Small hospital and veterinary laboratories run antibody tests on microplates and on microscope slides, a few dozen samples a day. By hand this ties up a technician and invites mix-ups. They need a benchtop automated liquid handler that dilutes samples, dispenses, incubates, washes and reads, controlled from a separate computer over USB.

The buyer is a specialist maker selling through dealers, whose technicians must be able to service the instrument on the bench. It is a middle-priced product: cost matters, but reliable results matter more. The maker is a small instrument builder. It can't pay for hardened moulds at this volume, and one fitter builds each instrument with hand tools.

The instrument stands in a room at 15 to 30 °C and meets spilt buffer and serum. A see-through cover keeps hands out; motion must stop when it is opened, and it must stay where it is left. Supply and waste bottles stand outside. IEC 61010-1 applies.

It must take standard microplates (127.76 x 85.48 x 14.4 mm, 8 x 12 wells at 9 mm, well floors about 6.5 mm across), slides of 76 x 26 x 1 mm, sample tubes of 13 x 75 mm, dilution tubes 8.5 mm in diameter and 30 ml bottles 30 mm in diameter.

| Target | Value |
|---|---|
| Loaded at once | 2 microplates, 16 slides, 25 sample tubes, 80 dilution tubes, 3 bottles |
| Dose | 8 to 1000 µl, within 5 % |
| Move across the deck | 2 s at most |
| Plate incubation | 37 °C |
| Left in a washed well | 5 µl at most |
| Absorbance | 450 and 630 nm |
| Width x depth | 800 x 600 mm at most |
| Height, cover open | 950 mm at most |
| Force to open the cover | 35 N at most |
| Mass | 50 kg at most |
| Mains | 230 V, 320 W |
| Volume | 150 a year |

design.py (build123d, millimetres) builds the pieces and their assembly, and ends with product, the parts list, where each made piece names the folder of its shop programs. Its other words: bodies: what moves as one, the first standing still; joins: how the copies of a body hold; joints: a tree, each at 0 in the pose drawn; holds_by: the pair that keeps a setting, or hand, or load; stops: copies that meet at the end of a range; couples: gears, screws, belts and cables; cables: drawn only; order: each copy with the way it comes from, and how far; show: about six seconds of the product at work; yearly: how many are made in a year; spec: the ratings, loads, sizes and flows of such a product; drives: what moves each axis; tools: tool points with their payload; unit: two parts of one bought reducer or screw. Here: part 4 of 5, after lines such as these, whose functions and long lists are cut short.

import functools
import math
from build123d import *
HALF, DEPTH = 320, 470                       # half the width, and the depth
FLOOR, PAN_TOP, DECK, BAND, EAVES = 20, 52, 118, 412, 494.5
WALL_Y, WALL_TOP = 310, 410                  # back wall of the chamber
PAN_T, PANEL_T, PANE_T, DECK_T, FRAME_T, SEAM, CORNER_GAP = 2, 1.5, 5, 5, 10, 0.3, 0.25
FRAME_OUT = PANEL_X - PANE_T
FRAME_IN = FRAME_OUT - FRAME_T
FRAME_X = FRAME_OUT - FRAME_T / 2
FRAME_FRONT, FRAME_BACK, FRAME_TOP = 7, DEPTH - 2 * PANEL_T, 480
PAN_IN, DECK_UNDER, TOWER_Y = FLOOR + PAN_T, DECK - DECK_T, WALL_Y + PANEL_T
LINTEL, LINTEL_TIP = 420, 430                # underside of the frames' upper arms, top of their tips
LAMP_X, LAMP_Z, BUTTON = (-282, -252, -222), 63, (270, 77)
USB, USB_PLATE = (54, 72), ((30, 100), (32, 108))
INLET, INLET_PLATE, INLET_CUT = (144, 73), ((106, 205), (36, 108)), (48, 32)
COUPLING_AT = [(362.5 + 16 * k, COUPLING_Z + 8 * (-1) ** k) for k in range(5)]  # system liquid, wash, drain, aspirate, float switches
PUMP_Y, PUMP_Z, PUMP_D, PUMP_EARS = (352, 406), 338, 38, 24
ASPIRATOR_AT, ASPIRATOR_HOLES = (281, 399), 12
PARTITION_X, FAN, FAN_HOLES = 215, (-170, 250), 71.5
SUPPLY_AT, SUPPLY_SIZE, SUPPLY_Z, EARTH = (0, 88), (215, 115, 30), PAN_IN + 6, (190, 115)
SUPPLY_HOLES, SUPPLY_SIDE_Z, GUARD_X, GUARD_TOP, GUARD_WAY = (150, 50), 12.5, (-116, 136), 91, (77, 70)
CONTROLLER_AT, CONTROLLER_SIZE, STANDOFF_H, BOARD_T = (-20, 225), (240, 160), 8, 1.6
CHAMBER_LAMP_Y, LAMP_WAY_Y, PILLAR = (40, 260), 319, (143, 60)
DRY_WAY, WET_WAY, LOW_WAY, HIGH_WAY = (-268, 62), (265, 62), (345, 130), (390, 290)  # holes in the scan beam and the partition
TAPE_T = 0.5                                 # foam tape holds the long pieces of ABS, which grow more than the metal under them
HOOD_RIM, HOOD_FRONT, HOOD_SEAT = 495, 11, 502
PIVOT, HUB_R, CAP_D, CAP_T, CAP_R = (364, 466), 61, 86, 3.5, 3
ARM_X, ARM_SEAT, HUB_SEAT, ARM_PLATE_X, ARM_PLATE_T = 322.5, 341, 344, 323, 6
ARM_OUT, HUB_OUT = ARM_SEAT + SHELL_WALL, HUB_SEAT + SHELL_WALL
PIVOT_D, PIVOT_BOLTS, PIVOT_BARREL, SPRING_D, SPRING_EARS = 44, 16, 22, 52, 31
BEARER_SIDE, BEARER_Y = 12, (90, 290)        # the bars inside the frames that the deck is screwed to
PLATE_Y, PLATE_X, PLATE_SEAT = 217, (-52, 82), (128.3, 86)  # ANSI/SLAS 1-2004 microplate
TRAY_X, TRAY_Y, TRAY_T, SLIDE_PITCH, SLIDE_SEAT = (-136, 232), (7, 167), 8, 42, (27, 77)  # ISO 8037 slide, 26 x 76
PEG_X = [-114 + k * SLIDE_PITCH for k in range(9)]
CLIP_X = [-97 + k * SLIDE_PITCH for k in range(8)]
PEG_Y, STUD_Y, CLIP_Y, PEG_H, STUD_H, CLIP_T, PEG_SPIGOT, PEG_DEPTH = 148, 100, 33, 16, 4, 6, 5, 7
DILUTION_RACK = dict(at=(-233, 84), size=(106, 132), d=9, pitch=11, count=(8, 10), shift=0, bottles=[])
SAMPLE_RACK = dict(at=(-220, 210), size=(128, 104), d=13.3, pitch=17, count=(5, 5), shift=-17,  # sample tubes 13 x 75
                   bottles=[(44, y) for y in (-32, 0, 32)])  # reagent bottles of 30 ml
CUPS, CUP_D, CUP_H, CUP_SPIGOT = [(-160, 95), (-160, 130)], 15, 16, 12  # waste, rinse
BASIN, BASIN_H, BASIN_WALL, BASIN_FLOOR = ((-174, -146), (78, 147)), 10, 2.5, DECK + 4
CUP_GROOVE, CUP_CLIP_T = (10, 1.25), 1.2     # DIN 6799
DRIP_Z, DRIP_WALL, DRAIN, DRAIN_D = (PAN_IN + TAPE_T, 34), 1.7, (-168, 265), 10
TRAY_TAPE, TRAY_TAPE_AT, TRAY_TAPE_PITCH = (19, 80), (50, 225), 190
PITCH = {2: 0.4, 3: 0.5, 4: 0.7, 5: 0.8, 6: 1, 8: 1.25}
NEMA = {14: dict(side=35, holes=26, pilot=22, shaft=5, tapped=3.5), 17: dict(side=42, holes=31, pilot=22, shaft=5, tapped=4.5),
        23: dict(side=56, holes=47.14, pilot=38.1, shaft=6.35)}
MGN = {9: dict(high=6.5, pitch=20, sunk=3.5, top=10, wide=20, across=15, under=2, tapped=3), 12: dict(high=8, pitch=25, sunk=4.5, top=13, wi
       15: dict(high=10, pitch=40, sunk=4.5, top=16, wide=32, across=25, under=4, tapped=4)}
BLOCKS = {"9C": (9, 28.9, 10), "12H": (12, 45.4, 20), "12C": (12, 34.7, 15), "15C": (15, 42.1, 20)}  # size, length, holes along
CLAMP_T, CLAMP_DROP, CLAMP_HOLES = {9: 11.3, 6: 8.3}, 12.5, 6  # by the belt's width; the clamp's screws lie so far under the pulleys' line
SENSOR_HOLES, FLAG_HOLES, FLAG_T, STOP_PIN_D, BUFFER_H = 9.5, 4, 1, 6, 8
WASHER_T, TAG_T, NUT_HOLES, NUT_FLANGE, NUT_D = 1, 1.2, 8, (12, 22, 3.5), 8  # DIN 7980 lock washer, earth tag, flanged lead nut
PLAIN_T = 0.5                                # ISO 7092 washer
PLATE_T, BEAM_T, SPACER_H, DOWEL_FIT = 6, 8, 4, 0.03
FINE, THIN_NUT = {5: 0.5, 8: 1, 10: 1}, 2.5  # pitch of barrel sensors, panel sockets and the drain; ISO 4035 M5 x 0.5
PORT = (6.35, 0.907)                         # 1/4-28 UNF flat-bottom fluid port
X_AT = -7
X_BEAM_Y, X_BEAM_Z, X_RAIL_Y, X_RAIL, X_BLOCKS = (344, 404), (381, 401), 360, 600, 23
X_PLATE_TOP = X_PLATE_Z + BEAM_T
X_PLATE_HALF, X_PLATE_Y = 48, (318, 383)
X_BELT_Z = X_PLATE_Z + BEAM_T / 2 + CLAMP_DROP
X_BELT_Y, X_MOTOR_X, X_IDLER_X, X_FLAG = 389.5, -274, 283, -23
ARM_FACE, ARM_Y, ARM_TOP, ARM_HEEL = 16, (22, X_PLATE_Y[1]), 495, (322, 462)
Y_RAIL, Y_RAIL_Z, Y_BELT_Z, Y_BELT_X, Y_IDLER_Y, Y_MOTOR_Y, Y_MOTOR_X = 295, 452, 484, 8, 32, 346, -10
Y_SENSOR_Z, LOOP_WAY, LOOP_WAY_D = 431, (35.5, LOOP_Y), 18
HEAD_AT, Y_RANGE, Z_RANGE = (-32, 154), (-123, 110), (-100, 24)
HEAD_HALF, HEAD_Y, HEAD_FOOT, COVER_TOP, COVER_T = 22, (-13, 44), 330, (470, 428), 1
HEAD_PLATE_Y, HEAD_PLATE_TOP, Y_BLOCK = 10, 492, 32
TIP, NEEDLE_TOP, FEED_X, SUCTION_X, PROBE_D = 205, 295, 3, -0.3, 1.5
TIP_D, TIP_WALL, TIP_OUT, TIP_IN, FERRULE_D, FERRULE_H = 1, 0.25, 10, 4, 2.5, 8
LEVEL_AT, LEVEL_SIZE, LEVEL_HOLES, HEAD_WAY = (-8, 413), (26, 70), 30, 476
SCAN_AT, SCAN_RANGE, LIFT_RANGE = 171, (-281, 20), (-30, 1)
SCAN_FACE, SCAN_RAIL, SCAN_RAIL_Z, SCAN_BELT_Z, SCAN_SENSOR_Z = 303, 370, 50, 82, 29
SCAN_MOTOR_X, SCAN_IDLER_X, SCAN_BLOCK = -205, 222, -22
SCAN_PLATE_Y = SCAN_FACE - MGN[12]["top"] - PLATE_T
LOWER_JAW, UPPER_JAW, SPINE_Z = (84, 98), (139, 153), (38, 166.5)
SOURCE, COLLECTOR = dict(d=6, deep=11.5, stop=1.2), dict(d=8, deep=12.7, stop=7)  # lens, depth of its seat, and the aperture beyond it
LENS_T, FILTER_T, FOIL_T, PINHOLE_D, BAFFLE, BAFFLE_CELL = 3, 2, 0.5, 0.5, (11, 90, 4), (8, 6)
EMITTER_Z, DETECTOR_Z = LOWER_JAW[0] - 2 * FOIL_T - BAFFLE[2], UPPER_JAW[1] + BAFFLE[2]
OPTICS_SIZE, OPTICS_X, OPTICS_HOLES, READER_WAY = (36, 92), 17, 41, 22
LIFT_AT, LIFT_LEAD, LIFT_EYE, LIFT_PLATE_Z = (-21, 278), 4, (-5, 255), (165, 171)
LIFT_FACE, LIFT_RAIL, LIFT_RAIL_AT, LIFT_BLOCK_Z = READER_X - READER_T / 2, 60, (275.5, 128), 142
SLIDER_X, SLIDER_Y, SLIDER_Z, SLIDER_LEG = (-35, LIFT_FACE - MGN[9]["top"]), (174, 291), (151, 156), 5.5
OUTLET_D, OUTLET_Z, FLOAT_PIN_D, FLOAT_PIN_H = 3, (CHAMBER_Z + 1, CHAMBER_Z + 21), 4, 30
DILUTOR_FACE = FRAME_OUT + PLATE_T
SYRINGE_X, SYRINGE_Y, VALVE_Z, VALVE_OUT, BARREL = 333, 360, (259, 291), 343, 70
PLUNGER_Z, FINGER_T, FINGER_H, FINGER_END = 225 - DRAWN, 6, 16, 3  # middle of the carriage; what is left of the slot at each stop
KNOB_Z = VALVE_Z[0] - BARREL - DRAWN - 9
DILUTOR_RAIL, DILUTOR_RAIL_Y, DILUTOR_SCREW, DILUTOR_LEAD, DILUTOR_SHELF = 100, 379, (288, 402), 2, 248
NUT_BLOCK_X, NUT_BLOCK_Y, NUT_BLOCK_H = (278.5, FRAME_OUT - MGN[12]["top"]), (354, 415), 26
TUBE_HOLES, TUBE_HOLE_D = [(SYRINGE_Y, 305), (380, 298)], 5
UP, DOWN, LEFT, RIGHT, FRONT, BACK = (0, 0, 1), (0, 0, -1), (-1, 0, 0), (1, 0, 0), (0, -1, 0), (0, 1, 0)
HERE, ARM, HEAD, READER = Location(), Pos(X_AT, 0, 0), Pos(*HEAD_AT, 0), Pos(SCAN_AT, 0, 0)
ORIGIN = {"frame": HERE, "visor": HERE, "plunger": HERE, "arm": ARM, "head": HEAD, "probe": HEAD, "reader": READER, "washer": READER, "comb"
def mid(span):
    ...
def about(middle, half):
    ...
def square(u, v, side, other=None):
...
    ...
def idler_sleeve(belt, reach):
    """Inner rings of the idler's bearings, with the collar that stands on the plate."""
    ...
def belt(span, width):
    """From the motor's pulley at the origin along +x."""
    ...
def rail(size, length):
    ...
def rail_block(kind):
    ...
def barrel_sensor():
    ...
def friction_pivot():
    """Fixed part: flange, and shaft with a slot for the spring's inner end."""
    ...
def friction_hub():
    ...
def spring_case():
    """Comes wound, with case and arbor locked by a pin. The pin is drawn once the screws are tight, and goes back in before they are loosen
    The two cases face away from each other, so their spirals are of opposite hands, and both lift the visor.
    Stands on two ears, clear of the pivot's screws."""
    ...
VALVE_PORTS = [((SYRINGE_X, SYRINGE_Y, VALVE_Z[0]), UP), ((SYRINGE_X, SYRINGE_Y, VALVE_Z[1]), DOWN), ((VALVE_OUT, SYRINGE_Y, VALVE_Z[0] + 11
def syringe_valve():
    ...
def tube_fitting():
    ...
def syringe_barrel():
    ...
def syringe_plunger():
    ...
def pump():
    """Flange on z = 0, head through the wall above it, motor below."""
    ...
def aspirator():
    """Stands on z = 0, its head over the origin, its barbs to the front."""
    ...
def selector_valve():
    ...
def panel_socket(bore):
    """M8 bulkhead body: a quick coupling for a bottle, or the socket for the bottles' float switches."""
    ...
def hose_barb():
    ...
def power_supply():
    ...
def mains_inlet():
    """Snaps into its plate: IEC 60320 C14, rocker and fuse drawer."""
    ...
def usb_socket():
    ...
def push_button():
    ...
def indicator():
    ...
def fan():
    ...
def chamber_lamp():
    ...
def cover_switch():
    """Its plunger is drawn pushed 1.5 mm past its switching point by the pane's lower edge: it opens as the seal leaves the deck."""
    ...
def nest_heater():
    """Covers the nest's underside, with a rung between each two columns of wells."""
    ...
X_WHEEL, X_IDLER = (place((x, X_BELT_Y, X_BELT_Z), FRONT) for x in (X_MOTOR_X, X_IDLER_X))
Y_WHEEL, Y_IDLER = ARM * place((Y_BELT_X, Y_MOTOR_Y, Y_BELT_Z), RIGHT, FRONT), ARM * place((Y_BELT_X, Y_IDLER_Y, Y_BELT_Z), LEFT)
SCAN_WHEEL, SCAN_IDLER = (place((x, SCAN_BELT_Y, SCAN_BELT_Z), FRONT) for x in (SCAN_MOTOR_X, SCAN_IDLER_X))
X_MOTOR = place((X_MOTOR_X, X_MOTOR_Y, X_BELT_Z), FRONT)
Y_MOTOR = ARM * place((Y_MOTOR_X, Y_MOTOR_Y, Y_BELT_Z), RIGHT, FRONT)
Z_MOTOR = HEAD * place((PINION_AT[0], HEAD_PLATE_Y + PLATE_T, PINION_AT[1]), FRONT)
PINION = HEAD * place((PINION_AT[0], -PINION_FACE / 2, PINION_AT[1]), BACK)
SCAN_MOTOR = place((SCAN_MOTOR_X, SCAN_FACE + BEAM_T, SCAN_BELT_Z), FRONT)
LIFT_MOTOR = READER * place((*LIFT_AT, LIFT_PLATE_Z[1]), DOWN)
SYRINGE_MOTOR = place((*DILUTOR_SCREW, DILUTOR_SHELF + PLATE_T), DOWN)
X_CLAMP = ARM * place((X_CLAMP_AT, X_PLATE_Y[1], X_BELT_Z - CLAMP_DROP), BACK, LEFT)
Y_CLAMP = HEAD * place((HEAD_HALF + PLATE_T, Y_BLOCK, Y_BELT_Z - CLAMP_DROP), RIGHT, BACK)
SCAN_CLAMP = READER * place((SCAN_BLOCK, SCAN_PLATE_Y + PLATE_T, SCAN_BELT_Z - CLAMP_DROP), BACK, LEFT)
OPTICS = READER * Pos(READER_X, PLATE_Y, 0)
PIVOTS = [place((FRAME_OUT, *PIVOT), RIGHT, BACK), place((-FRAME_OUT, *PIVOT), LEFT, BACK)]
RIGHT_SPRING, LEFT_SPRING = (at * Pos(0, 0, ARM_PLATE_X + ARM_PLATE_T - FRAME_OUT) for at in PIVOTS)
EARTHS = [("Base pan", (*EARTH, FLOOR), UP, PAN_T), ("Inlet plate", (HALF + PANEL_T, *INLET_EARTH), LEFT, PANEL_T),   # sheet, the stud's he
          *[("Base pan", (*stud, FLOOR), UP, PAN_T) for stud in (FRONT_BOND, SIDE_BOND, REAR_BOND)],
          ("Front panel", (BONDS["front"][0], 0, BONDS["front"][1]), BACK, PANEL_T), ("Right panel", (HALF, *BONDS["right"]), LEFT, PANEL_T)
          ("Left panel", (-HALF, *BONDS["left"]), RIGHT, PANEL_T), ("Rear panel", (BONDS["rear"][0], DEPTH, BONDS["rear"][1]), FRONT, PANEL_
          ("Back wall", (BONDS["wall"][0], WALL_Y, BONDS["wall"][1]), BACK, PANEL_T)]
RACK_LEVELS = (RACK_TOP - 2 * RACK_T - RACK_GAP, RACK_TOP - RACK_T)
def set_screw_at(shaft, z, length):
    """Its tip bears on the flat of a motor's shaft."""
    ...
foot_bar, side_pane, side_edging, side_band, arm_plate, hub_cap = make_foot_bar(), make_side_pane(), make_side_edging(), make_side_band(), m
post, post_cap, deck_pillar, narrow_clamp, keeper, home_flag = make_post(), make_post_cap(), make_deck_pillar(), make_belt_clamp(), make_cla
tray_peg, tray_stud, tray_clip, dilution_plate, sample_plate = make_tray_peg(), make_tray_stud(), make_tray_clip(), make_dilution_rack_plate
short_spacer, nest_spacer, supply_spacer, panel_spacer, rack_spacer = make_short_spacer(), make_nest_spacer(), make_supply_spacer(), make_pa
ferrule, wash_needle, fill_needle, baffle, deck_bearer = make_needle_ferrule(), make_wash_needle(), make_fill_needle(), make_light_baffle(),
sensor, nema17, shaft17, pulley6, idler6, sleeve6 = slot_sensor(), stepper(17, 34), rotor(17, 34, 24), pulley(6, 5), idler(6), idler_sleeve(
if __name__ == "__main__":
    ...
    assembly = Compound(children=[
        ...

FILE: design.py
        HERE * make_front_band(),  # Front band-1
        HERE * make_front_pane(),  # Front pane-1
        HERE * make_pane_strip(),  # Pane strip-1
        HERE * make_front_seal(),  # Front seal-1
        *[Pos(x, 0, 0) * arm_plate for x in (0, -2 * ARM_PLATE_X - ARM_PLATE_T)],  # Arm plate
        *[place((s * HUB_OUT, *PIVOT), (s, 0, 0), (0, *polar((0, 0), 1, -20))) * hub_cap for s in (1, -1)],  # Hub cap
        *[at * friction_pivot() for at in PIVOTS],  # Pivot shaft
        *[at * friction_hub() for at in PIVOTS],  # Pivot hub
        RIGHT_SPRING * spring_case(),  # Visor spring-1
        LEFT_SPRING * spring_case(),  # Left visor spring-1
        HERE * make_deck(),  # Deck-1
        *[Pos(x, 0, 0) * deck_bearer for x in (0, BEARER_SIDE - 2 * FRAME_IN)],  # Deck bearer
        *[Pos(x, y, PAN_IN) * deck_pillar for (x, y, _), _ in PILLAR_FEET.axes],  # Deck pillar
        HERE * make_plate_nest(),  # Plate nest-1
        HERE * nest_heater(),  # Nest heater-1
        HERE * make_prime_trough(),  # Prime trough-1
        HERE * make_drip_tray(),  # Drip tray-1
        *[Pos(TRAY_TAPE_AT[0] + k * TRAY_TAPE_PITCH, TRAY_TAPE_AT[1], PAN_IN) * tape(TRAY_TAPE) for k in (-1, 0, 1)],  # Tray tape
        Pos(*DRAIN, PAN_IN) * washer(16, DRAIN_D + 0.2, TAPE_T),  # Drain washer-1
        Pos(*DRAIN, DRIP_Z[0] + DRIP_WALL) * drain_screw(),  # Drain screw-1
        Pos(*DRAIN, FLOOR) * drain_elbow(),  # Drain elbow-1
        HERE * make_slide_tray(),  # Slide tray-1
        *[Pos(x, PEG_Y, DECK + TRAY_T) * tray_peg for x in PEG_X],  # Tray peg
        *[Pos(x, STUD_Y, DECK + TRAY_T) * tray_stud for x in PEG_X],  # Tray stud
        *[Pos(x, CLIP_Y, DECK + TRAY_T) * tray_clip for x in CLIP_X],  # Tray clip
        HERE * make_dilution_rack_base(),  # Dilution rack base-1
        HERE * make_sample_rack_base(),  # Sample rack base-1
        *[Pos(*DILUTION_RACK["at"], z) * dilution_plate for z in RACK_LEVELS],  # Dilution rack plate
        *[Pos(*SAMPLE_RACK["at"], z) * sample_plate for z in RACK_LEVELS],  # Sample rack plate
        HERE * make_cup_basin(),  # Cup basin-1

        Pos(*CUPS[0], BASIN_FLOOR) * make_waste_cup(),  # Waste cup-1
        Pos(*CUPS[1], BASIN_FLOOR) * make_rinse_cup(),  # Rinse cup-1
        *[Pos(x, y, DECK_UNDER - CUP_CLIP_T) * e_clip() for x, y in CUPS],  # Cup clip
        HERE * make_corner_block(),  # Corner block-1
        HERE * make_x_beam(),  # X beam-1
        HERE * make_x_motor_plate(),  # X motor plate-1
        HERE * make_x_idler_plate(),  # X idler plate-1
        Pos(0, X_RAIL_Y, X_BEAM_Z[1]) * rail(15, X_RAIL),  # X rail-1
        *[Pos(x, X_RAIL_Y, X_BEAM_Z[1]) * rail_block("15C") for x in about(X_AT, X_BLOCKS)],  # X block
        X_MOTOR * stepper(23, 51),  # X motor-1
        X_MOTOR * rotor(23, 51, 24),  # X rotor-1
        X_WHEEL * pulley(9, NEMA[23]["shaft"]),  # X pulley-1
        X_IDLER * idler(9),  # X idler-1
        X_IDLER * idler_sleeve(9, X_BEAM_Y[1] - X_BELT_Y),  # X idler sleeve-1
        X_WHEEL * belt(X_IDLER_X - X_MOTOR_X, 9),  # X belt-1
        ARM * make_x_carriage(),  # X carriage-1
        ARM * make_y_arm(),  # Y arm-1
        ARM * make_y_motor_plate(),  # Y motor plate-1
        ARM * place((ARM_FACE, Y_RAIL_Y, Y_RAIL_Z), LEFT, BACK) * rail(12, Y_RAIL),  # Y rail-1
        ARM * place((ARM_FACE, HEAD_AT[1] + Y_BLOCK, Y_RAIL_Z), LEFT, BACK) * rail_block("12H"),  # Y block-1
        *[at * nema17 for at in (Y_MOTOR, SCAN_MOTOR)],  # Belt motor
        *[at * shaft17 for at in (Y_MOTOR, SCAN_MOTOR)],  # Belt rotor
        *[at * pulley6 for at in (Y_WHEEL, SCAN_WHEEL)],  # Pulley
        *[at * idler6 for at in (Y_IDLER, SCAN_IDLER)],  # Idler
        *[at * sleeve6 for at in (Y_IDLER, SCAN_IDLER)],  # Idler sleeve
        X_WHEEL * set_screw_at(NEMA[23]["shaft"], -9.5, 5) * screw("Set M3x5"),  # Pulley screw-1
        *[at * set_screw_at(NEMA[17]["shaft"], -8, 5) * screw("Set M3x5") for at in (Y_WHEEL, SCAN_WHEEL)],  # Pulley screw
        Y_WHEEL * belt(Y_MOTOR_Y - Y_IDLER_Y, 6),  # Y belt-1
        X_CLAMP * make_x_belt_clamp(),  # X belt clamp-1
        *[at * narrow_clamp for at in (Y_CLAMP, SCAN_CLAMP)],  # Belt clamp
        *[at * Pos(0, 0, CLAMP_T[width]) * keeper for at, width in ((X_CLAMP, 9), (Y_CLAMP, 6), (SCAN_CLAMP, 6))],  # Clamp keeper
        ARM * place((X_FLAG, X_PLATE_Y[1], X_BELT_Z - CLAMP_DROP), BACK) * make_x_home_flag(),  # X home flag-1
        HEAD * place((HEAD_HALF + PLATE_T / 2, Y_BLOCK, Y_PLATE_FOOT - FLAG_T), UP, FRONT) * home_flag,  # Home flag-1
        READER * Pos(SCAN_BLOCK, SCAN_PLATE_Y + PLATE_T / 2, SCAN_PLATE_FOOT - FLAG_T) * home_flag,  # Home flag-2
        place((NUT_BLOCK_X[1] - 3, NUT_BLOCK_Y[1], PLUNGER_Z), BACK, UP) * home_flag,  # Home flag-3
        Pos(X_HOME) * sensor,  # Home sensor-1
        ARM * place(Y_HOME, LEFT, BACK) * sensor,  # Home sensor-2
        place(SCAN_HOME, FRONT) * sensor,  # Home sensor-3
        place(DILUTOR_HOME, LEFT) * sensor,  # Home sensor-4
        HEAD * make_y_carriage(),  # Y carriage-1
        HEAD * make_head_plate(),  # Head plate-1
        HEAD * make_rack_guide(),  # Rack guide-1
        HEAD * make_guide_cap(),  # Guide cap-1
        HEAD * make_head_cover(),  # Head cover-1
        HEAD * place((LEVEL_AT[0], HEAD_PLATE_Y - SPACER_H, LEVEL_AT[1]), FRONT) * make_level_board(),  # Level board-1
        Z_MOTOR * stepper(14, 28),  # Z motor-1
        Z_MOTOR * rotor(14, 28, 18.5),  # Z rotor-1
        PINION * make_pinion(),  # Pinion-1
        PINION * set_screw_at(NEMA[14]["shaft"], 9, 3) * screw("Set M3x3"),  # Pinion screw-1
        HEAD * make_z_rack(),  # Z rack-1
        HEAD * make_probe_holder(),  # Probe holder-1
        HEAD * Pos(FEED_X, 0, NEEDLE_TOP) * make_probe_needle(),  # Probe needle-1
        HEAD * Pos(FEED_X, 0, TIP + TIP_OUT + TIP_IN) * make_probe_tip(),  # Probe tip-1
        HEAD * Pos(SUCTION_X, 0, NEEDLE_TOP) * make_suction_needle(),  # Suction needle-1
        HERE * make_scan_beam(),  # Scan beam-1
        place((SCAN_RAIL_X, SCAN_FACE, SCAN_RAIL_Z), FRONT) * rail(12, SCAN_RAIL),  # Scan rail-1
        READER * place((SCAN_BLOCK, SCAN_FACE, SCAN_RAIL_Z), FRONT) * rail_block("12H"),  # Scan block-1
        SCAN_WHEEL * belt(SCAN_IDLER_X - SCAN_MOTOR_X, 6),  # Scan belt-1
        READER * make_scan_carriage(),  # Scan carriage-1
        READER * make_reader_frame(),  # Reader frame-1
        READER * make_reader_window(),  # Reader window-1
        OPTICS * Pos(0, 0, LOWER_JAW[0] - FOIL_T) * make_pinhole_strip(),  # Pinhole strip-1
        OPTICS * Pos(0, 0, LOWER_JAW[0] - 2 * FOIL_T) * make_diffuser(),  # Diffuser-1
        *[OPTICS * Pos(0, 0, z) * baffle for z in (EMITTER_Z, UPPER_JAW[1])],  # Light baffle
        READER * Pos(OPTICS_X, PLATE_Y, EMITTER_Z - BOARD_T) * make_emitter_board(),  # Emitter board-1
        READER * place((OPTICS_X, PLATE_Y, DETECTOR_Z + BOARD_T), DOWN) * make_detector_board(),  # Detector board-1
        READER * place((LIFT_FACE, *LIFT_RAIL_AT), LEFT) * rail(9, LIFT_RAIL),  # Lift rail-1
        READER * place((LIFT_FACE, LIFT_RAIL_AT[0], LIFT_BLOCK_Z), LEFT) * rail_block("9C"),  # Lift block-1
        READER * make_lift_plate(),  # Lift plate-1
        LIFT_MOTOR * stepper(14, 28),  # Lift motor-1
        LIFT_MOTOR * rotor(14, 28, 50, False),  # Lift screw-1
        READER * place((*LIFT_AT, SLIDER_Z[1]), DOWN) * lead_nut(SLIDER_Z[1] - SLIDER_Z[0]),  # Lift nut-1
        READER * make_lift_slider(),  # Lift slider-1
        READER * make_manifold(),  # Manifold-1
        READER * make_manifold_lid(),  # Manifold lid-1
        READER * Pos(*OUTLET_PORT, OUTLET_Z[1]) * make_outlet_tube(),  # Outlet tube-1
        READER * make_reader_cover(),  # Reader cover-1
        HERE * make_dilutor_plate(),  # Dilutor plate-1
        HERE * make_dilutor_shelf(),  # Dilutor shelf-1
        place((FRAME_OUT, DILUTOR_RAIL_Y, DILUTOR_RAIL_Z), LEFT) * rail(12, DILUTOR_RAIL),  # Dilutor rail-1
        place((FRAME_OUT, DILUTOR_RAIL_Y, PLUNGER_Z), LEFT) * rail_block("12C"),  # Dilutor block-1
        SYRINGE_MOTOR * stepper(17, 34),  # Syringe motor-1
        SYRINGE_MOTOR * rotor(17, 34, 108, False),  # Syringe screw-1
        Pos(*DILUTOR_SCREW, SYRINGE_NUT_Z) * lead_nut(18),  # Syringe nut-1
        HERE * make_nut_block(),  # Nut block-1
        HERE * make_plunger_finger(),  # Plunger finger-1
        HERE * make_syringe_guard(),  # Syringe guard-1
        HERE * syringe_valve(),  # Syringe valve-1
        *[place(mouth, against(way)) * tube_fitting() for mouth, way in VALVE_PORTS[1:]],  # Tube fitting
        Pos(SYRINGE_X, SYRINGE_Y, VALVE_Z[0]) * syringe_barrel(),  # Syringe barrel-1
        Pos(SYRINGE_X, SYRINGE_Y, KNOB_Z) * syringe_plunger(),  # Syringe plunger-1
        *[place((FRAME_IN, y, PUMP_Z), RIGHT) * pump() for y in PUMP_Y],  # Pump
        Pos(*ASPIRATOR_AT, PAN_IN) * aspirator(),  # Aspiration pump-1
        *[place(at, RIGHT) * selector_valve() for at in SELECTORS],  # Selector valve
        place((FRAME_IN, *COUPLING_AT[-1]), RIGHT) * panel_socket(8),  # Float socket-1
        place((CONTROLLER_AT[0], WALL_Y + STANDOFF_H, CONTROLLER_AT[1]), BACK, LEFT) * make_controller_board(),  # Controller board-1
        Pos(*SUPPLY_AT, SUPPLY_Z) * power_supply(),  # Power supply-1
        place((HALF + PANEL_T, *INLET), RIGHT, BACK) * mains_inlet(),  # Mains inlet-1
        place((HALF + PANEL_T, *USB), RIGHT) * usb_socket(),  # USB socket-1
        place((BUTTON[0], 0, BUTTON[1]), FRONT) * push_button(),  # Stop button-1
        place((BUTTON[0], PANEL_T, BUTTON[1]), BACK) * nut(25, 29, 3),  # Button nut-1
        *[place((x, 0, LAMP_Z), FRONT) * indicator() for x in LAMP_X],  # Indicator
        place((FAN[0], DEPTH - PANEL_T, FAN[1]), FRONT) * fan(),  # Fan-1
        Pos(-FRAME_X, mid(CHAMBER_LAMP_Y), LINTEL) * chamber_lamp(),  # Chamber lamp-1
        HERE * cover_switch(),  # Cover switch-1
        *[place(at, way) * earth_stud() for _, at, way, _ in EARTHS],  # Earth stud
        *[place(at, way) * Pos(0, 0, t) * washer(8, 4.3, 0.5) for _, at, way, t in EARTHS],  # Toothed washer
        *[place(at, way) * Pos(0, 0, t + 0.5) * nut(4, 7, 3.2) for _, at, way, t in EARTHS],  # Earth nut
        *[place((PARTITION_X, *way), LEFT) * snap_bush(20, PANEL_T) for way in (LOW_WAY, HIGH_WAY)],  # Partition grommet
        place((GUARD_X[0], *GUARD_WAY), LEFT) * snap_bush(20, PANEL_T),  # Guard grommet-1
        *[place((x, SCAN_FACE + BEAM_T, z), BACK) * snap_bush(30, BEAM_T) for x, z in (DRY_WAY, WET_WAY)],  # Beam grommet
        ARM * Pos(*LOOP_WAY, X_PLATE_TOP) * snap_bush(LOOP_WAY_D, BEAM_T),  # Carriage grommet-1
        ARM * place((ARM_FACE + BEAM_T, *Y_HOME[1:]), RIGHT) * ribbed_bush(BEAM_T, BEAM_T),  # Sensor grommet-1
        place((SCAN_HOME[0], SCAN_FACE + BEAM_T, SCAN_SENSOR_Z), BACK) * ribbed_bush(BEAM_T, BEAM_T),  # Sensor grommet-2
        *[place((DILUTOR_FACE, *hole), RIGHT) * snap_bush(TUBE_HOLE_D, PLATE_T) for hole in TUBE_HOLES],  # Tube grommet
        HEAD * place((LEVEL_AT[0], HEAD_PLATE_Y + PLATE_T, HEAD_WAY), BACK) * snap_bush(16, PLATE_T),  # Head grommet-1
        READER * Pos(READER_WAY, LIFT_AT[1], LIFT_PLATE_Z[1]) * snap_bush(16, PLATE_T),  # Head grommet-2
        *[ORIGIN[on] * place(TIE_SCREWS[name].axes[0][0], off, Vector(aside).cross(Vector(off))) * cable_clip() for name, (on, _, off, aside) in TIES.items()],  # Cable clip

        *[at * short_spacer for at in Pattern.of("Short spacer")],  # Short spacer
        *[at * nest_spacer for at in Pattern.of("Nest spacer")],  # Nest spacer
        *[at * supply_spacer for at in Pattern.of("Supply spacer")],  # Supply spacer
        *[at * panel_spacer for at in Pattern.of("Panel spacer")],  # Panel spacer
        *[at * rack_spacer for at in Pattern.of("Rack spacer")],  # Rack spacer
        *[at * wash_needle for at in Pattern.of("Wash needle")],  # Wash needle
        *[at * fill_needle for at in Pattern.of("Fill needle")],  # Fill needle
        *[at * ferrule for at in Pattern.of("Needle ferrule")],  # Needle ferrule
        *[at * lens(SOURCE["d"]) for at in Pattern.of("Source lens")],  # Source lens
        *[at * lens(COLLECTOR["d"]) for at in Pattern.of("Collector lens")],  # Collector lens
        *[at * band_filter() for at in Pattern.of("Band filter")],  # Band filter
        *[at * float_pin() for at in Pattern.of("Float pin M3x5")],  # Float pin M3x5
        *[at * screw("Button M3x5") for at in Pattern.of("Cleaning plug M3x5")],  # Cleaning plug M3x5
        *[at * foot() for at in Pattern.of("Foot M6x7")],  # Foot M6x7
        *[at * buffer() for at in Pattern.of("Buffer M3x6")],  # Buffer M3x6
        *[at * stop_pin() for at in Pattern.of("Stop pin M4x6")],  # Stop pin M4x6
        *[at * spring_plunger() for at in Pattern.of("Spring plunger M3x7")],  # Spring plunger M3x7
        *[at * Pos(0, 0, -WASHER_T) * washer(5.6, 3.1, WASHER_T) for at in Pattern.of("Lock washer M3")],  # Lock washer M3
        *[at * Pos(0, 0, -PLAIN_T) * washer(6, 3.2, PLAIN_T) for at in Pattern.of("Plain washer M3")],  # Plain washer M3
        *[at * Pos(0, 0, -TAG_T) * washer(9, 4.3, TAG_T) for at in Pattern.of("Earth tag")],  # Earth tag
        *[at * Rot(180, 0, 0) * nut(4, 7, 3.2) for at in Pattern.of("Nut M4")],  # Nut M4
        *[at * barrel_sensor() for at in Pattern.of("Barrel sensor M5x20")],  # Barrel sensor M5x20
        *[at * hose_barb() for at in Pattern.of("Hose barb M3x6")],  # Hose barb M3x6
        *[at * panel_socket(5) for at in Pattern.of("Bottle coupling")],  # Bottle coupling
        *[at * Rot(180, 0, 0) * nut(8, 13, 4) for at in Pattern.of("Thin nut M8")],  # Thin nut M8
        *[at * nut(5, 8, THIN_NUT) for at in Pattern.of("Thin nut M5")],  # Thin nut M5
        *[at * Rot(180, 0, 0) * clinch_nut(3) for at in Pattern.of("Clinch nut M3")],  # Clinch nut M3
        *[at * Rot(180, 0, 0) * clinch_nut(4) for at in Pattern.of("Clinch nut M4")],  # Clinch nut M4
        *[at * heat_insert() for at in Pattern.of("Insert M3x4")],  # Insert M3x4
        *[at * Pos(0, 0, -STANDOFF_H) * standoff() for at in Pattern.of("Standoff M3x8")],  # Standoff M3x8
        *[at * pillar(4, HOOD_SEAT - FRAME_TOP, 8) for at in Pattern.of("Hood pillar M4x8")],  # Hood pillar M4x8
        *[at * pillar(3, HUB_SEAT - ARM_PLATE_X - ARM_PLATE_T, 6) for at in Pattern.of("Hub pillar M3x6")],  # Hub pillar M3x6
        *[at * pillar(3, ARM_SEAT - ARM_PLATE_X - ARM_PLATE_T, 6) for at in Pattern.of("Nose pillar M3x6")],  # Nose pillar M3x6
        *[at * screw("Button screw M3x6") for at in Pattern.of("Button screw M3x6")],  # Button screw M3x6
        *[at * screw("Button screw M3x8") for at in Pattern.of("Button screw M3x8")],  # Button screw M3x8
        *[at * screw("Button screw M3x10") for at in Pattern.of("Button screw M3x10")],  # Button screw M3x10
        *[at * screw("Button screw M3x12") for at in Pattern.of("Button screw M3x12")],  # Button screw M3x12
        *[at * screw("Button screw M3x16") for at in Pattern.of("Button screw M3x16")],  # Button screw M3x16
        *[at * screw("Button screw M3x20") for at in Pattern.of("Button screw M3x20")],  # Button screw M3x20
        *[at * screw("Button screw M3x25") for at in Pattern.of("Button screw M3x25")],  # Button screw M3x25
        *[at * screw("Button screw M4x6") for at in Pattern.of("Button screw M4x6")],  # Button screw M4x6
        *[at * screw("Button screw M4x8") for at in Pattern.of("Button screw M4x8")],  # Button screw M4x8
        *[at * screw("Button screw M4x10") for at in Pattern.of("Button screw M4x10")],  # Button screw M4x10
        *[at * screw("Button screw M4x12") for at in Pattern.of("Button screw M4x12")],  # Button screw M4x12
        *[at * screw("Button screw M4x30") for at in Pattern.of("Button screw M4x30")],  # Button screw M4x30
        *[at * screw("Cap screw M3x4") for at in Pattern.of("Cap screw M3x4")],  # Cap screw M3x4
        *[at * screw("Cap screw M3x8") for at in Pattern.of("Cap screw M3x8")],  # Cap screw M3x8
        *[at * screw("Cap screw M3x10") for at in Pattern.of("Cap screw M3x10")],  # Cap screw M3x10
        *[at * screw("Cap screw M3x12") for at in Pattern.of("Cap screw M3x12")],  # Cap screw M3x12
        *[at * screw("Cap screw M3x16") for at in Pattern.of("Cap screw M3x16")],  # Cap screw M3x16
        *[at * screw("Cap screw M3x25") for at in Pattern.of("Cap screw M3x25")],  # Cap screw M3x25
        *[at * screw("Cap screw M3x30") for at in Pattern.of("Cap screw M3x30")],  # Cap screw M3x30
        *[at * screw("Cap screw M3x35") for at in Pattern.of("Cap screw M3x35")],  # Cap screw M3x35
        *[at * screw("Cap screw M4x10") for at in Pattern.of("Cap screw M4x10")],  # Cap screw M4x10
        *[at * screw("Cap screw M4x12") for at in Pattern.of("Cap screw M4x12")],  # Cap screw M4x12
        *[at * screw("Cap screw M4x14") for at in Pattern.of("Cap screw M4x14")],  # Cap screw M4x14
        *[at * screw("Cap screw M4x20") for at in Pattern.of("Cap screw M4x20")],  # Cap screw M4x20
        *[at * screw("Cap screw M4x30") for at in Pattern.of("Cap screw M4x30")],  # Cap screw M4x30
        *[at * screw("Cap screw M5x12") for at in Pattern.of("Cap screw M5x12")],  # Cap screw M5x12
        *[at * Pos(0, 0, -8) * dowel(4, 8) for at in Pattern.of("Dowel 4x8")],  # Dowel 4x8
        *[at * Pos(0, 0, -12) * dowel(4, 12) for at in Pattern.of("Dowel 4x12")],  # Dowel 4x12
        *[at * Pos(0, 0, -16) * dowel(4, 16) for at in Pattern.of("Dowel 4x16")],  # Dowel 4x16
        *[at * Rot(0, 0, turn) * diamond_pin(4, 16) for (_, pins), turn in ((X_BEAM_PINS, 0), (SCAN_BEAM_PINS, 90)) for at in pins.places()],  # Diamond pin 4x16
        *[at * Pos(0, 0, -24) * dowel(8, 24) for at in Pattern.of("Dowel 8x24")],  # Dowel 8x24
        *[at * screw("Flat screw M3x8") for at in Pattern.of("Flat screw M3x8")],  # Flat screw M3x8
        *[at * screw("Flat screw M3x12") for at in Pattern.of("Flat screw M3x12")],  # Flat screw M3x12
        *[at * screw("Flat screw M3x16") for at in Pattern.of("Flat screw M3x16")],  # Flat screw M3x16
        *[at * screw("Flat screw M4x12") for at in Pattern.of("Flat screw M4x12")],  # Flat screw M4x12
        *[at * screw("Flat screw M4x16") for at in Pattern.of("Flat screw M4x16")],  # Flat screw M4x16
        *[at * screw("Flat screw M4x20") for at in Pattern.of("Flat screw M4x20")],  # Flat screw M4x20
        *[at * screw("Flat screw M5x20") for at in Pattern.of("Flat screw M5x20")],  # Flat screw M5x20
        *[at * screw("Set screw M3x6") for at in Pattern.of("Set screw M3x6")],  # Set screw M3x6
    ])


# ================================================================ product
BLUE, WHITE, BLACK, PALE = "#5b8ad8 plastic", "#eeeeee paint", "#17181c paint", "#c9cdd1 aluminium"
DARK = "#23262b aluminium"                   # black anodised
ALLOY, SHEET_ALLOY, STEEL, ACETAL = "aluminium 6061-T6", "aluminium 5052-H32", "steel DC01", "acetal (POM)"
MADE = [
    (STEEL, "#4568ad paint", ["Base pan"]),
    (STEEL, WHITE, ["Front panel", "Right panel", "Left panel", "Rear panel", "Back wall", "USB plate", "Inlet plate"]),
    (STEEL, BLACK, ["Coupling plate"]),
    ("galvanised steel DX51D", "zinc steel", ["Partition", "Supply guard", "Mains cover", "Loop tray"]),
    ("mild steel S235", BLACK, ["Foot bar"]),
    (SHEET_ALLOY, BLACK, ["Side band", "Pane strip", "Reader cover"]),
    (ALLOY, BLACK, ["Front band"]),
    (SHEET_ALLOY, WHITE, ["Head cover"]),
    (ALLOY, DARK, ["Right frame", "Left frame", "Scan beam", "Plate nest", "Reader frame", "Scan carriage", "Lift plate", "Lift slider"]),
    (ALLOY, PALE, ["Deck", "Deck bearer", "Deck pillar", "Arm plate", "X beam", "X motor plate", "X idler plate", "X carriage", "Y arm", "Y motor plate", "Y carriage", "Head plate",
                   "Dilutor plate", "Dilutor shelf", "Nut block", "Plunger finger", "Dilution rack base", "Sample rack base", "Rack spacer", "Panel spacer", "Supply spacer"]),
    ("stainless steel 304", "stainless steel", ["Dilution rack plate", "Sample rack plate", "Home flag", "Clamp keeper", "Scan shelf", "Pinhole strip"]),
    ("stainless steel 303", "stainless steel", ["Post", "Z rack"]),
    ("stainless steel 316", "stainless steel", ["Probe needle", "Probe tip", "Suction needle", "Needle ferrule", "Wash needle", "Fill needle", "Outlet tube"]),
    ("brass C360", "brass", ["Pinion"]),
    ("ABS", BLUE, ["Hood", "Right arm shell", "Left arm shell", "Visor bar", "Visor lip"]),
    ("ABS", "#e9e9ee plastic", ["Hub cap"]),
    ("ABS", "black plastic", ["Drip tray"]),
    ("acrylic", "clear", ["Side pane", "Front pane", "Manifold", "Manifold lid", "Reader window", "Syringe guard"]),
    (ACETAL, "white plastic", ["Slide tray", "Tray peg", "Tray stud", "Tray clip", "Corner block", "Rack guide", "Guide cap", "Diffuser"]),
    (ACETAL, "black plastic", ["Post cap", "Probe holder", "Short spacer", "Nest spacer", "Prime trough"]),
    ("PP", "white plastic", ["Rinse cup", "Waste cup", "Cup basin"]),
    ("PA12", "grey plastic", ["X belt clamp", "Belt clamp"]),
    ("PA12", "black plastic", ["Light baffle"]),
    ("rubber EPDM", "black rubber", ["Side edging"]),
    ("foam", "black rubber", ["Front seal"]),
    ("FR4", "green plastic", ["Controller board", "Level board", "Emitter board", "Detector board"]),
    ("stainless steel 304", "stainless steel", ["X home flag"]),
]


def thread(d, start, end, male=False, pitch=None):
    return {"male": male, "d": d, "pitch": pitch or PITCH[d], "from": list(start), "to": list(end)}


def tappings(d, spots, z):
    return [thread(d, (x, y, z[0]), (x, y, z[1])) for x, y in spots]


def along(d, z, male=False, pitch=None):
    return [thread(d, (0, 0, z[0]), (0, 0, z[1]), male, pitch)]


def bought(name, grams, finish, threads=(), material="steel"):
    return {"bought": name, "grams": grams, "finish": finish, "material": material, "threads": list(threads)}


def motor_pieces(case, shaft, name, size, grams, shaft_grams):
    face = tappings(3, square(0, 0, NEMA[size]["holes"]), (0, -NEMA[size]["tapped"])) if size < 23 else []
    return {case: bought(name, grams - shaft_grams, BLACK, face), shaft: bought(name, shaft_grams, "steel")}


def guide_pieces(axis, kind, length):
    size, _, pitch = BLOCKS[kind]
    name, top = f"miniature linear guide MGN{kind}, rail {length} mm", MGN[size]["top"]
    return {f"{axis} rail": bought(name, round({9: 0.38, 12: 0.65, 15: 1.06}[size] * length), "steel"),
            f"{axis} block": bought(name, {"9C": 16, "12C": 34, "12H": 54, "15C": 59}[kind], "steel", tappings(3, square(0, 0, pitch, MGN[size]["across"]), (top, top - MGN[size]["tapped"])))}


LIFT_SET = "stepper motor NEMA 14, 24 V 0.8 A 0.15 Nm, with lead screw Tr5x4 and flanged nut"
SYRINGE_SET = "stepper motor NEMA 17, 24 V 1.2 A 0.3 Nm, with lead screw Tr5x2 and flanged anti-backlash nut"
PIVOT_SET, SYRINGE = "torque hinge, flanged pivot 4.5 Nm", "glass syringe 1 ml, 60 mm stroke, PTFE seal, 1/4-28"
PIVOT_TAPS = [polar((0, 0), PIVOT_BOLTS, a) for a in (0, 120, 240)]
pieces = {name: {"folder": name.lower().replace(" ", "_"), "material": material, "finish": finish} for material, finish, names in MADE for name in names}
PATCHED = {f"Button screw {size}" for size in ("M3x6", "M3x8", "M4x6", "M4x8", "M4x10", "M4x12")} | {"Cap screw M4x10", "Cap screw M5x12"}   # these clamp sheet
pieces |= {p.piece: {"bought": f"{STANDARD[p.piece.split()[0]]} {p.piece.split()[-1]}" + " with nylon patch DIN 267-28" * (p.piece in PATCHED), "finish": "stainless steel"}
           for p in Pattern.every if p.piece.split()[0] in STANDARD}
pieces |= {p.piece: {"bought": f"ISO2338 {p.piece.split()[-1]}"} for p in Pattern.every if p.piece.startswith("Dowel")}
pieces |= {
    **motor_pieces("X motor", "X rotor", "stepper motor NEMA 23, 24 V 1.5 A 0.9 Nm", 23, 650, 17),
    **motor_pieces("Belt motor", "Belt rotor", "stepper motor NEMA 17, 24 V 1.2 A 0.3 Nm", 17, 230, 8),
    **motor_pieces("Z motor", "Z rotor", "stepper motor NEMA 14, 24 V 0.8 A 0.15 Nm", 14, 140, 6),
    **motor_pieces("Lift motor", "Lift screw", LIFT_SET, 14, 145, 11),
    **motor_pieces("Syringe motor", "Syringe screw", SYRINGE_SET, 17, 245, 20),
    "Lift nut": bought(LIFT_SET, 8, "brass", material="brass"),
    "Syringe nut": bought(SYRINGE_SET, 11, "brass", material="brass"),
    **guide_pieces("X", "15C", X_RAIL), **guide_pieces("Y", "12H", Y_RAIL), **guide_pieces("Scan", "12H", SCAN_RAIL), **guide_pieces("Dilutor", "12C", DILUTOR_RAIL),
    **guide_pieces("Lift", "9C", LIFT_RAIL),
    "X pulley": bought("timing pulley GT2, 20 teeth, 9 mm, bore 6.35", 6, "aluminium", [thread(3, (8, 0, -9.5), (3.2, 0, -9.5))], "aluminium"),
    "Pulley": bought("timing pulley GT2, 20 teeth, 6 mm, bore 5", 6, "aluminium", [thread(3, (8, 0, -8), (2.5, 0, -8))], "aluminium"),
    "X idler": bought("idler pulley GT2 on ball bearings, 9 mm", 4, "aluminium", material="aluminium"),
    "X idler sleeve": bought("idler pulley GT2 on ball bearings, 9 mm", 5, "steel"),
    "Idler": bought("idler pulley GT2 on ball bearings, 6 mm", 3, "aluminium", material="aluminium"),
    "Idler sleeve": bought("idler pulley GT2 on ball bearings, 6 mm", 3, "steel"),
    "X belt": bought("timing belt GT2 x 9, glass cord", 14, "black rubber", material="rubber"),
    "Y belt": bought("timing belt GT2 x 6, glass cord", 5, "black rubber", material="rubber"),
    "Scan belt": bought("timing belt GT2 x 6, glass cord", 7, "black rubber", material="rubber"),
    "Diamond pin 4x16": bought("diamond locating pin 4 m6 x 16, hardened and ground as a dowel pin, round shank 8 long", 1.3, "steel"),
    "Insert M3x4": {"bought": "INSERT M3x4"},
    "Pulley screw": {"bought": "ISO4026 M3x5"}, "Pinion screw": {"bought": "ISO4026 M3x3"},
    "Pivot shaft": bought(PIVOT_SET, 72, "steel", tappings(4, PIVOT_TAPS, (0, 4.5))),
    "Pivot hub": bought(PIVOT_SET, 62, "steel", tappings(4, PIVOT_TAPS, (ARM_PLATE_X - FRAME_OUT, 4.5))),
    **{name: bought(f"clock spring 10 x 1.5 in a case, wound to 3.4 Nm at 230 degrees, with locking pin; turns its case {hand}, seen from the pin's side", 105, "zinc steel")
       for name, hand in (("Visor spring", "clockwise"), ("Left visor spring", "anticlockwise"))},
    "Home sensor": bought("slotted optical sensor 5 V", 3, "black plastic", material="PC"),
    "Barrel sensor M5x20": bought("reflective optical sensor M5 x 0.5, 5 V", 3, "steel", along(5, (0, -20), True, FINE[5])),
    "Buffer M3x6": bought("rubber buffer 8 x 8 with M3 stud", 1, "black rubber", along(3, (0, -6), True), "rubber"),
    "Stop pin M4x6": bought("steel stop pin M4 with polyurethane sleeve 6 x 10", 2, "black rubber", along(4, (0, -6), True)),
    "Spring plunger M3x7": bought("spring plunger M3 with ball, 3 to 4.5 N, thread-locked", 0.3, "stainless steel", along(3, (0, -6.6), True), "stainless steel"),
    "Lock washer M3": bought("spring lock washer DIN 7980 3", 0.11, "stainless steel", material="stainless steel"),
    "Plain washer M3": bought("small plain washer ISO 7092 3", 0.08, "stainless steel", material="stainless steel"),
    "Earth tag": bought("toothed earth tag, ring terminal M4", 0.6, "brass", material="brass"),
    "Cable clip": bought("adjustable cable clip to 10 mm, for an M3 screw", 0.6, "black plastic", material="PA6"),
    "Cup clip": {"bought": "DIN6799 10", "finish": "stainless steel"}, "Nut M4": {"bought": "ISO4032 M4"},
    "Foot M6x7": bought("rubber foot 32 x 12 with M6 stud", 17, "black rubber", along(6, (0, -7), True), "rubber"),
    "Hood pillar M4x8": bought("hexagon spacer M4 x 22, male and female", 7, "steel", along(4, (0, -8), True) + along(4, (22, 14))),
    "Hub pillar M3x6": bought("hexagon spacer M3 x 15, male and female", 3, "steel", along(3, (0, -6), True) + along(3, (15, 7))),
    "Nose pillar M3x6": bought("hexagon spacer M3 x 12, male and female", 2, "steel", along(3, (0, -6), True) + along(3, (12, 4))),
    "Clinch nut M3": {"bought": "CLINCH M3"}, "Clinch nut M4": {"bought": "CLINCH M4"}, "Standoff M3x8": {"bought": "STANDOFF M3x8", "finish": WHITE},

    "Earth stud": {"bought": "STUD M4x12", "finish": WHITE}, "Earth nut": {"bought": "ISO4032 M4"}, "Thin nut M8": {"bought": "ISO4035 M8x1"},
    "Thin nut M5": {"bought": "ISO4035 M5x0.5"},
    "Float pin M3x5": bought(f"ground shoulder screw 4 x {FLOAT_PIN_H}, M3, low head", 4, "stainless steel", along(3, (0, -5), True), "stainless steel"),
    "Cleaning plug M3x5": bought("sealing screw M3 x 5 with an EPDM O-ring under its head", 0.5, "stainless steel", along(3, (0, -5), True), "stainless steel"),
    "Source lens": bought("plano-convex lens 6 mm, f 6", 0.15, "clear", material="glass"),
    "Collector lens": bought("plano-convex lens 8 mm, f 10", 0.25, "clear", material="glass"),
    "Band filter": bought("dual band-pass interference filter 450 and 630 nm, 10 nm wide, 8 x 2", 0.25, "clear", material="glass"),
    **dict.fromkeys(("Lip tape", "Bar tape"), bought("double-sided acrylic foam tape 3 x 0.5, 200 long", 0.3, "black rubber", material="foam")),
    "Tray tape": bought("double-sided acrylic foam tape 19 x 0.5, 80 long", 0.7, "black rubber", material="foam"),
    "Drain washer": bought("flat sealing washer 10.2 x 16 x 0.5, polyamide", 0.1, "white plastic", material="PA6"),
    "Drain screw": bought("hollow screw M10 x 1 with flat head and EPDM seal", 1, "white plastic", along(DRAIN_D, (0, -11), True, FINE[DRAIN_D]), "PP"),
    "Drain elbow": bought("hose elbow, female M10 x 1, barb for hose of 6 mm bore", 2, "white plastic", along(DRAIN_D, (0, -9), pitch=FINE[DRAIN_D]), "PP"),
    "Toothed washer": bought("toothed lock washer DIN 6798 A 4.3", 0.14, "zinc steel"),
    **{f"{name} grommet": bought(f"cable grommet, nylon snap bush for a hole of {d} mm", grams, finish, material="PA6")
       for name, d, grams, finish in (("Partition", 20, 0.5, "black plastic"), ("Guard", 20, 0.5, "black plastic"), ("Beam", 30, 1.3, "black plastic"), ("Carriage", LOOP_WAY_D, 0.7, "black plastic"),
                                      ("Head", 16, 0.5, "black plastic"), ("Tube", TUBE_HOLE_D, 0.1, "white plastic"))},
    "Sensor grommet": bought("cable grommet, barbed nylon bush for a hole of 8 mm", 0.3, "black plastic", material="PA6"),
    "Syringe valve": bought("three-way solenoid valve 24 V 3 W, PTFE, ports 1/4-28", 75, "#7d8084 plastic",
                            [thread(PORT[0], mouth, Vector(mouth) + Vector(way) * 5, pitch=PORT[1]) for mouth, way in VALVE_PORTS]
                            + [thread(3, (DILUTOR_FACE, y, z), (DILUTOR_FACE + 7, y, z)) for (_, y, z), _ in VALVE_SCREWS.axes], "PTFE"),
    "Tube fitting": bought("flangeless tube fitting 1/4-28 for 2 mm", 1, "black plastic", along(PORT[0], (0, -5), True, PORT[1]), "PEEK"),
    "Syringe barrel": bought(SYRINGE, 10, "clear", along(PORT[0], (0, 5), True, PORT[1]), "glass"),
    "Syringe plunger": bought(SYRINGE, 6, "stainless steel", along(3, (0, 6)), "stainless steel"),
    "Pump": bought("peristaltic pump 24 V 6 W, 100 ml/min", 120, "#dcdcdc plastic", material="PP"),
    "Aspiration pump": bought("diaphragm pump for air and liquid 24 V 12 W, 3 l/min", 190, "black plastic", tappings(3, [(x, 0) for x in about(0, ASPIRATOR_HOLES)], (0, 8)), "PP"),
    "Selector valve": bought("three-way solenoid valve 24 V 3 W, PEEK, barbs", 60, "black plastic", tappings(3, [(0, -8), (0, 8)], (0, 8)), "PEEK"),
    "Bottle coupling": bought("quick coupling for 4 mm hose, bulkhead M8 x 1", 2, "grey plastic", along(8, (0, -8), True, FINE[8]), "PP"),
    "Float socket": bought("panel socket M8 x 1, 4 poles", 8, "steel", along(8, (0, -8), True, FINE[8])),
    "Hose barb M3x6": bought("hose barb M3 with sealing washer, for hose of 2.5 mm bore", 1, "stainless steel", along(3, (0, -6), True), "stainless steel"),
    "Power supply": bought("enclosed power supply 115/230 V to 24 V 320 W with fan and terminal cover", 900, "aluminium", tappings(4, square(0, 0, *SUPPLY_HOLES), (0, 5))
                           + [thread(4, (x, y, SUPPLY_SIDE_Z), (x, y - math.copysign(5, y), SUPPLY_SIDE_Z)) for x, y in square(0, 0, SUPPLY_HOLES[0], SUPPLY_SIZE[1])], "aluminium"),
    "Mains inlet": bought("mains inlet IEC C14 250 V 6 A with switch, fuse and filter, snap-in", 70, "#2a2c33 plastic", material="PA6"),
    "USB socket": bought("panel socket USB type B, snap-in", 15, "#6f7884 plastic", material="PA6"),
    "Stop button": bought("latching push button switch 25 mm, 24 V 3 A", 35, "black plastic", along(25, (0, -14), True, 1), "PA6"),
    "Button nut": bought("ring nut M25 x 1", 4, "steel", along(25, (0, 3), pitch=1)),
    "Indicator": bought("LED indicator 6 mm, 5 V 10 mA, snap-in", 2, "black plastic", material="PA6"),
    "Fan": bought("fan 80 x 25, 24 V 2 W", 80, "black plastic", material="PBT"),
    "Chamber lamp": bought("LED light bar 24 V 3 W", 25, "white plastic", material="aluminium"),
    "Cover switch": bought("interlock switch with mushroom-head plunger, 1.5 mm pre-travel, 3 mm overtravel, 24 V 5 A", 12, "black plastic", material="PBT"),
    "Nest heater": bought("silicone foil heater 24 V 40 W with thermistor and thermal fuse, self-adhesive", 18, "#a8432c rubber", material="silicone"),
}


def copies(*names):
    """Name gives Name-1, (Name, n) the first n copies."""
    out = []
    for name in names:
        out += [f"{name[0]}-{k + 1}" for k in range(name[1])] if isinstance(name, tuple) else [name if name[-1].isdigit() and "-" in name else name + "-1"]
    return out


def body(on, *names):
    return copies(*names) + [name for p in Pattern.every if p.on == on for name in p.names]


def names_of(*patterns):
    return [name for p in patterns for name in p.names]


def joined(names, to, how):
    return [[name, *copies(to), how] for name in names]


def put(way, travel, *names):
    """A step that comes from that way."""
    return [{"put": copies(*names), "from": list(way), "travel": travel}]


def brought(path, *names):
    return [{"put": copies(*names), "path": [list(move) for move in path]}]


def fit(*patterns, travel=None):
    """Each pattern goes in along its shanks."""
    return [step for p in patterns for way in dict.fromkeys(w for _, w in p.axes)
            for step in put(against(way), travel or max(p.length, 10) + 5, *[n for n, (_, w) in zip(p.names, p.axes) if w == way])]


def first(*names):
    return [{"put": copies(*names)}]


def group(name, steps, *path):
    return [{"group": name, "steps": steps}, {"put": ["@" + name], "path": [list(move) for move in path]}]


def wound(name):
    return [{"put": copies(name), "in_place": "threaded"}]


def rack_steps(kind, spacers, screws):
    return (first(f"{kind} rack base") + fit(spacers[0]) + put(UP, 20, f"{kind} rack plate-1") + fit(spacers[1]) + put(UP, 20, f"{kind} rack plate-2") + fit(screws))


def nuts_pressed(pattern):
    return put(pattern.axes[0][1], 10, *pattern.names)


def earthed(sheet):
    return [step for k, (name, _, way, _) in enumerate(EARTHS, 1) if name == sheet
            for step in put(against(way), 15, f"Earth stud-{k}") + put(way, 15, f"Toothed washer-{k}") + put(way, 15, f"Earth nut-{k}")]


def clip(name):
    return f"Cable clip-{list(TIES).index(name) + 1}"


def clipped(name):
    return (nuts_pressed(TIE_NUTS[name]) if name in TIE_NUTS else []) + put(TIES[name][2], 15, clip(name)) + fit(TIE_SCREWS[name])


def pushed_aside(steps, move, *names):
    return [step | {"aside": {name: list(move) for name in copies(*names)}} for step in steps]


def rail_fit(pattern, axis, middle, reach, *blocks):
    """The carriage is slid along to reach the screws that it covers."""
    covered = [name for name, (at, _) in zip(pattern.names, pattern.axes) if abs(at[axis] - middle) < reach + 3]
    way, toward = against(pattern.axes[0][1]), -1 if middle > mid((pattern.axes[0][0][axis], pattern.axes[-1][0][axis])) else 1
    return (put(way, 20, *[name for name in pattern.names if name not in covered])
            + pushed_aside(put(way, 20, *covered), [toward * (2 * reach + 7) * (k == axis) for k in range(3)], *blocks))


PLUNGER = ("Dilutor block", "Nut block", "Syringe nut", "Plunger finger", "Home flag-3")
scan_steps = (
    first("Scan beam") + put(BACK, 15, ("Beam grommet", 2), "Sensor grommet-2") + fit(*SCAN_BEAM_PINS, SCAN_RAIL_PINS) + put(FRONT, 20, "Scan rail", "Scan block")
    + rail_fit(SCAN_RAIL_SCREWS, 0, SCAN_AT + SCAN_BLOCK, BLOCKS["12H"][1] / 2, "Scan block")
    + fit(SCAN_BUFFERS) + put(FRONT, 20, "Home sensor-3") + fit(SCAN_SENSOR_SCREWS)
    + group("scan motor", first("Belt motor-2", "Belt rotor-2") + put(FRONT, 30, "Pulley-2") + put(RIGHT, 30, "Pulley screw-3"), (0, 40, 0)) + fit(SCAN_MOTOR_SCREWS)
    + put(FRONT, 20, "Idler-2", "Idler sleeve-2") + fit(SCAN_IDLER_SCREW) + wound("Scan belt"))
reader_steps = (
    first("Reader frame") + fit(SOURCE_LENSES, FILTERS, COLLECTORS, travel=20) + put(UP, 20, "Reader window")
    + put(LEFT, 20, "Lift rail", "Lift block") + rail_fit(LIFT_RAIL_SCREWS, 2, LIFT_BLOCK_Z, BLOCKS["9C"][1] / 2, "Lift block") + fit(LIFT_STOP)
    + put(BACK, 20, "Scan carriage") + fit(SPINE_SCREWS) + put(BACK, 20, "Belt clamp-2") + put(BACK, 20, "Clamp keeper-3") + fit(SCAN_CLAMP_SCREWS) + put(DOWN, 10, "Home flag-2") + fit(SCAN_FLAG_SCREWS)
    + [step for name in ("Pinhole strip", "Diffuser", "Light baffle-1", "Emitter board") for step in put(DOWN, 60, name)] + fit(EMITTER_SCREWS)
    + put(UP, 30, "Light baffle-2") + put(UP, 30, "Detector board") + fit(DETECTOR_SCREWS) + clipped("scan moving"))
comb_steps = (
    first("Manifold") + put(DOWN, 30, *FILLERS.names, *NOZZLES.names) + fit(CLEANING_PLUGS) + put(UP, 10, "Manifold lid") + put(UP, 20, "Outlet tube") + fit(FILL_BARB))
washer_steps = (
    first("Lift slider") + put(UP, 20, "Lift nut") + fit(LIFT_NUT_SCREWS) + group("comb", comb_steps, (0, 0, 30)) + fit(FLOAT_PINS, travel=30))
lift_steps = (
    first("Lift plate") + put(UP, 15, "Head grommet-2") + put(UP, 70, "Lift motor", "Lift screw") + fit(LIFT_MOTOR_SCREWS, LIFT_BUFFER, LIFT_SENSOR)
    + put(UP, 40, *LIFT_SENSOR_NUTS[0].names) + put(DOWN, 15, *LIFT_SENSOR_NUTS[1].names))
deck_steps = (
    first("Deck") + fit(TRAY_PINS, DILUTION_PINS, SAMPLE_PINS, NEST_DOWELS) + group("cups", first("Cup basin") + put(UP, 40, "Waste cup", "Rinse cup"), (0, 0, 40))
    + put(LEFT, 20, ("Cup clip", 2)) + fit(DECK_TAG, DECK_EARTH) + put(DOWN, 10, *NEST_SPACERS.names)
    + group("nest", first("Plate nest") + put(DOWN, 10, "Nest heater"), (0, 0, -30)) + fit(NEST_SCREWS))
guard_steps = (
    first("Supply guard") + nuts_pressed(MAINS_NUTS) + nuts_pressed(SCAN_SHELF_NUTS) + put(LEFT, 15, "Guard grommet") + clipped("mains"))
pan_steps = (                                # the supply is wired before its guard goes over it
    first("Base pan") + earthed("Base pan") + put(DOWN, 15, ("Foot bar", 2)) + fit(BAR_SCREWS, FEET) + put(UP, 10, ("Tray tape", 3), "Drain washer")
    + put(UP, 40, "Drip tray", "Aspiration pump") + put(UP, 20, "Drain screw") + put(DOWN, 15, "Drain elbow")
    + put(UP, 40, *SUPPLY_SPACERS.names) + put(UP, 40, "Power supply") + fit(SUPPLY_SCREWS, ASPIRATOR_SCREWS) + group("guard", guard_steps, (0, 0, 80)) + fit(GUARD_SCREWS)
    + put(UP, 80, "Mains cover") + fit(MAINS_SCREWS) + group("shelf", first("Scan shelf") + clipped("scan fixed") + clipped("hoses"), (0, 5, 0), (0, 0, 60)) + fit(SCAN_SHELF_SCREWS)
    + put(UP, 40, ("Deck pillar", 2)) + fit(PILLAR_FEET)
    + group("partition", first("Partition") + nuts_pressed(PARTITION_NUTS) + put(LEFT, 30, ("Partition grommet", 2)) + put(RIGHT, 20, ("Selector valve", 2)) + fit(SELECTOR_SCREWS), (0, 0, 40)) + fit(PARTITION_FEET))
beam_steps = (
    first("X beam") + fit(*X_BEAM_PINS, X_RAIL_PINS) + put(UP, 20, "X rail", ("X block", 2)) + rail_fit(X_RAIL_SCREWS, 0, X_AT, X_BLOCKS + BLOCKS["15C"][1] / 2, ("X block", 2))
    + put(UP, 20, "Home sensor-1") + fit(X_SENSOR_SCREWS))
arm_steps = (
    first("Y arm") + put(RIGHT, 15, "Sensor grommet-1") + fit(ARM_DOWELS, Y_RAIL_PINS) + put(LEFT, 20, "Y rail", "Y block") + rail_fit(Y_RAIL_SCREWS, 1, HEAD_AT[1] + Y_BLOCK, BLOCKS["12H"][1] / 2, "Y block")
    + fit(Y_BUFFERS) + put(LEFT, 20, "Home sensor-2") + fit(Y_SENSOR_SCREWS)
    + put(DOWN, 20, "X carriage") + fit(ARM_SCREWS) + put(UP, 80, "Carriage grommet") + put(UP, 90, "Y motor plate") + fit(Y_BRACKET_SCREWS) + put(BACK, 20, "X belt clamp", "X home flag")
    + put(BACK, 20, "Clamp keeper-1") + fit(X_CLAMP_SCREWS, X_FLAG_SCREWS) + put(LEFT, 80, "Idler-1", "Idler sleeve-1") + fit(Y_IDLER_SCREW) + clipped("x moving") + clipped("y fixed"))
probe_steps = (
    first("Z rack") + fit(RACK_STOP) + group("holder", first("Probe holder") + fit(*INSERTS), (0, -20, 0)) + fit(HOLDER_SCREWS)
    + group("feed needle", first("Probe needle") + put(DOWN, 10, "Probe tip") + put(UP, 20, FERRULES.names[0]), (0, 0, -30))
    + group("suction needle", first("Suction needle") + put(UP, 20, FERRULES.names[1]), (0, 0, -30)) + fit(FEED_SCREW, SUCTION_SCREW))
head_steps = (
    first("Head plate") + put(BACK, 10, "Head grommet") + group("z motor", first("Z motor", "Z rotor") + put(FRONT, 20, "Pinion") + put(RIGHT, 20, "Pinion screw"), (0, 30, 0))
    + fit(Z_MOTOR_SCREWS, Z_EYE, Z_EYE_NUTS[0]) + put(FRONT, 15, *Z_EYE_NUTS[1].names)
    + put(RIGHT, 20, "Y carriage") + fit(HEAD_PLATE_SCREWS) + put(RIGHT, 20, "Belt clamp-1") + put(RIGHT, 20, "Clamp keeper-2") + fit(Y_CLAMP_SCREWS) + put(DOWN, 10, "Home flag-1") + fit(Y_FLAG_SCREWS)
    + put(FRONT, 20, "Rack guide") + group("probe", probe_steps, (0, -20, 0)) + put(FRONT, 20, "Guide cap") + fit(GUIDE_WASHERS, GUIDE_SCREWS, RACK_BRAKE, RACK_PLUNGERS, LEVEL_SPACERS)
    + put(FRONT, 30, "Level board") + fit(LEVEL_SCREWS) + clipped("y moving"))

dilutor_steps = (
    first("Dilutor plate") + put(RIGHT, 15, ("Tube grommet", 2)) + put(LEFT, 20, "Dilutor rail", "Dilutor block") + rail_fit(DILUTOR_RAIL_SCREWS, 2, PLUNGER_Z, BLOCKS["12C"][1] / 2, "Dilutor block")
    + put(LEFT, 20, "Home sensor-4") + fit(DILUTOR_SENSOR_SCREWS, DILUTOR_STOPS) + put(RIGHT, 50, "Syringe valve") + fit(VALVE_SCREWS) + put(UP, 30, "Tube fitting-1") + put(RIGHT, 15, "Tube fitting-2")
    + group("syringe drive", first("Dilutor shelf") + put(UP, 120, "Syringe motor", "Syringe screw") + fit(DILUTOR_MOTOR_SCREWS)
            + group("nut block", first("Nut block") + put(DOWN, 25, "Syringe nut") + fit(SYRINGE_NUT_SCREWS) + put(BACK, 10, "Home flag-3") + fit(DILUTOR_FLAG_SCREWS), (0, 0, -80)), (-60, 0, 0))
    + fit(SHELF_SCREWS, NUT_BLOCK_SCREWS) + put(RIGHT, 60, "Plunger finger") + fit(FINGER_SCREWS)
    + pushed_aside(brought([(0, 0, -6), (30, 0, 0)], "Syringe barrel", "Syringe plunger"), (0, 0, -10), *PLUNGER, *NUT_BLOCK_SCREWS.names, *FINGER_SCREWS.names, *DILUTOR_FLAG_SCREWS.names,
                   *SYRINGE_NUT_SCREWS.names)
    + fit(KNOB_SCREW))
wet_side_steps = (
    first("Right frame") + put(LEFT, 20, "Coupling plate") + fit(COUPLING_SCREWS, COUPLINGS) + put(RIGHT, 40, "Float socket") + put(LEFT, 20, *COUPLING_NUTS.names)
    + put(LEFT, 30, ("Pump", 2)) + fit(PUMP_SCREWS) + put(LEFT, 20, "Cover switch") + fit(SWITCH_SCREWS, RIGHT_TAG, RIGHT_EARTH)
    + group("dilutor", dilutor_steps, (70, 0, 0)) + fit(DILUTOR_SCREWS))
wall_steps = (
    first("Back wall") + put(FRONT, 15, *STANDOFFS.names, *LOOP_TRAY_STANDOFFS.names) + earthed("Back wall") + put(FRONT, 10, "Corner block") + fit(CORNER_SCREWS))
order = (
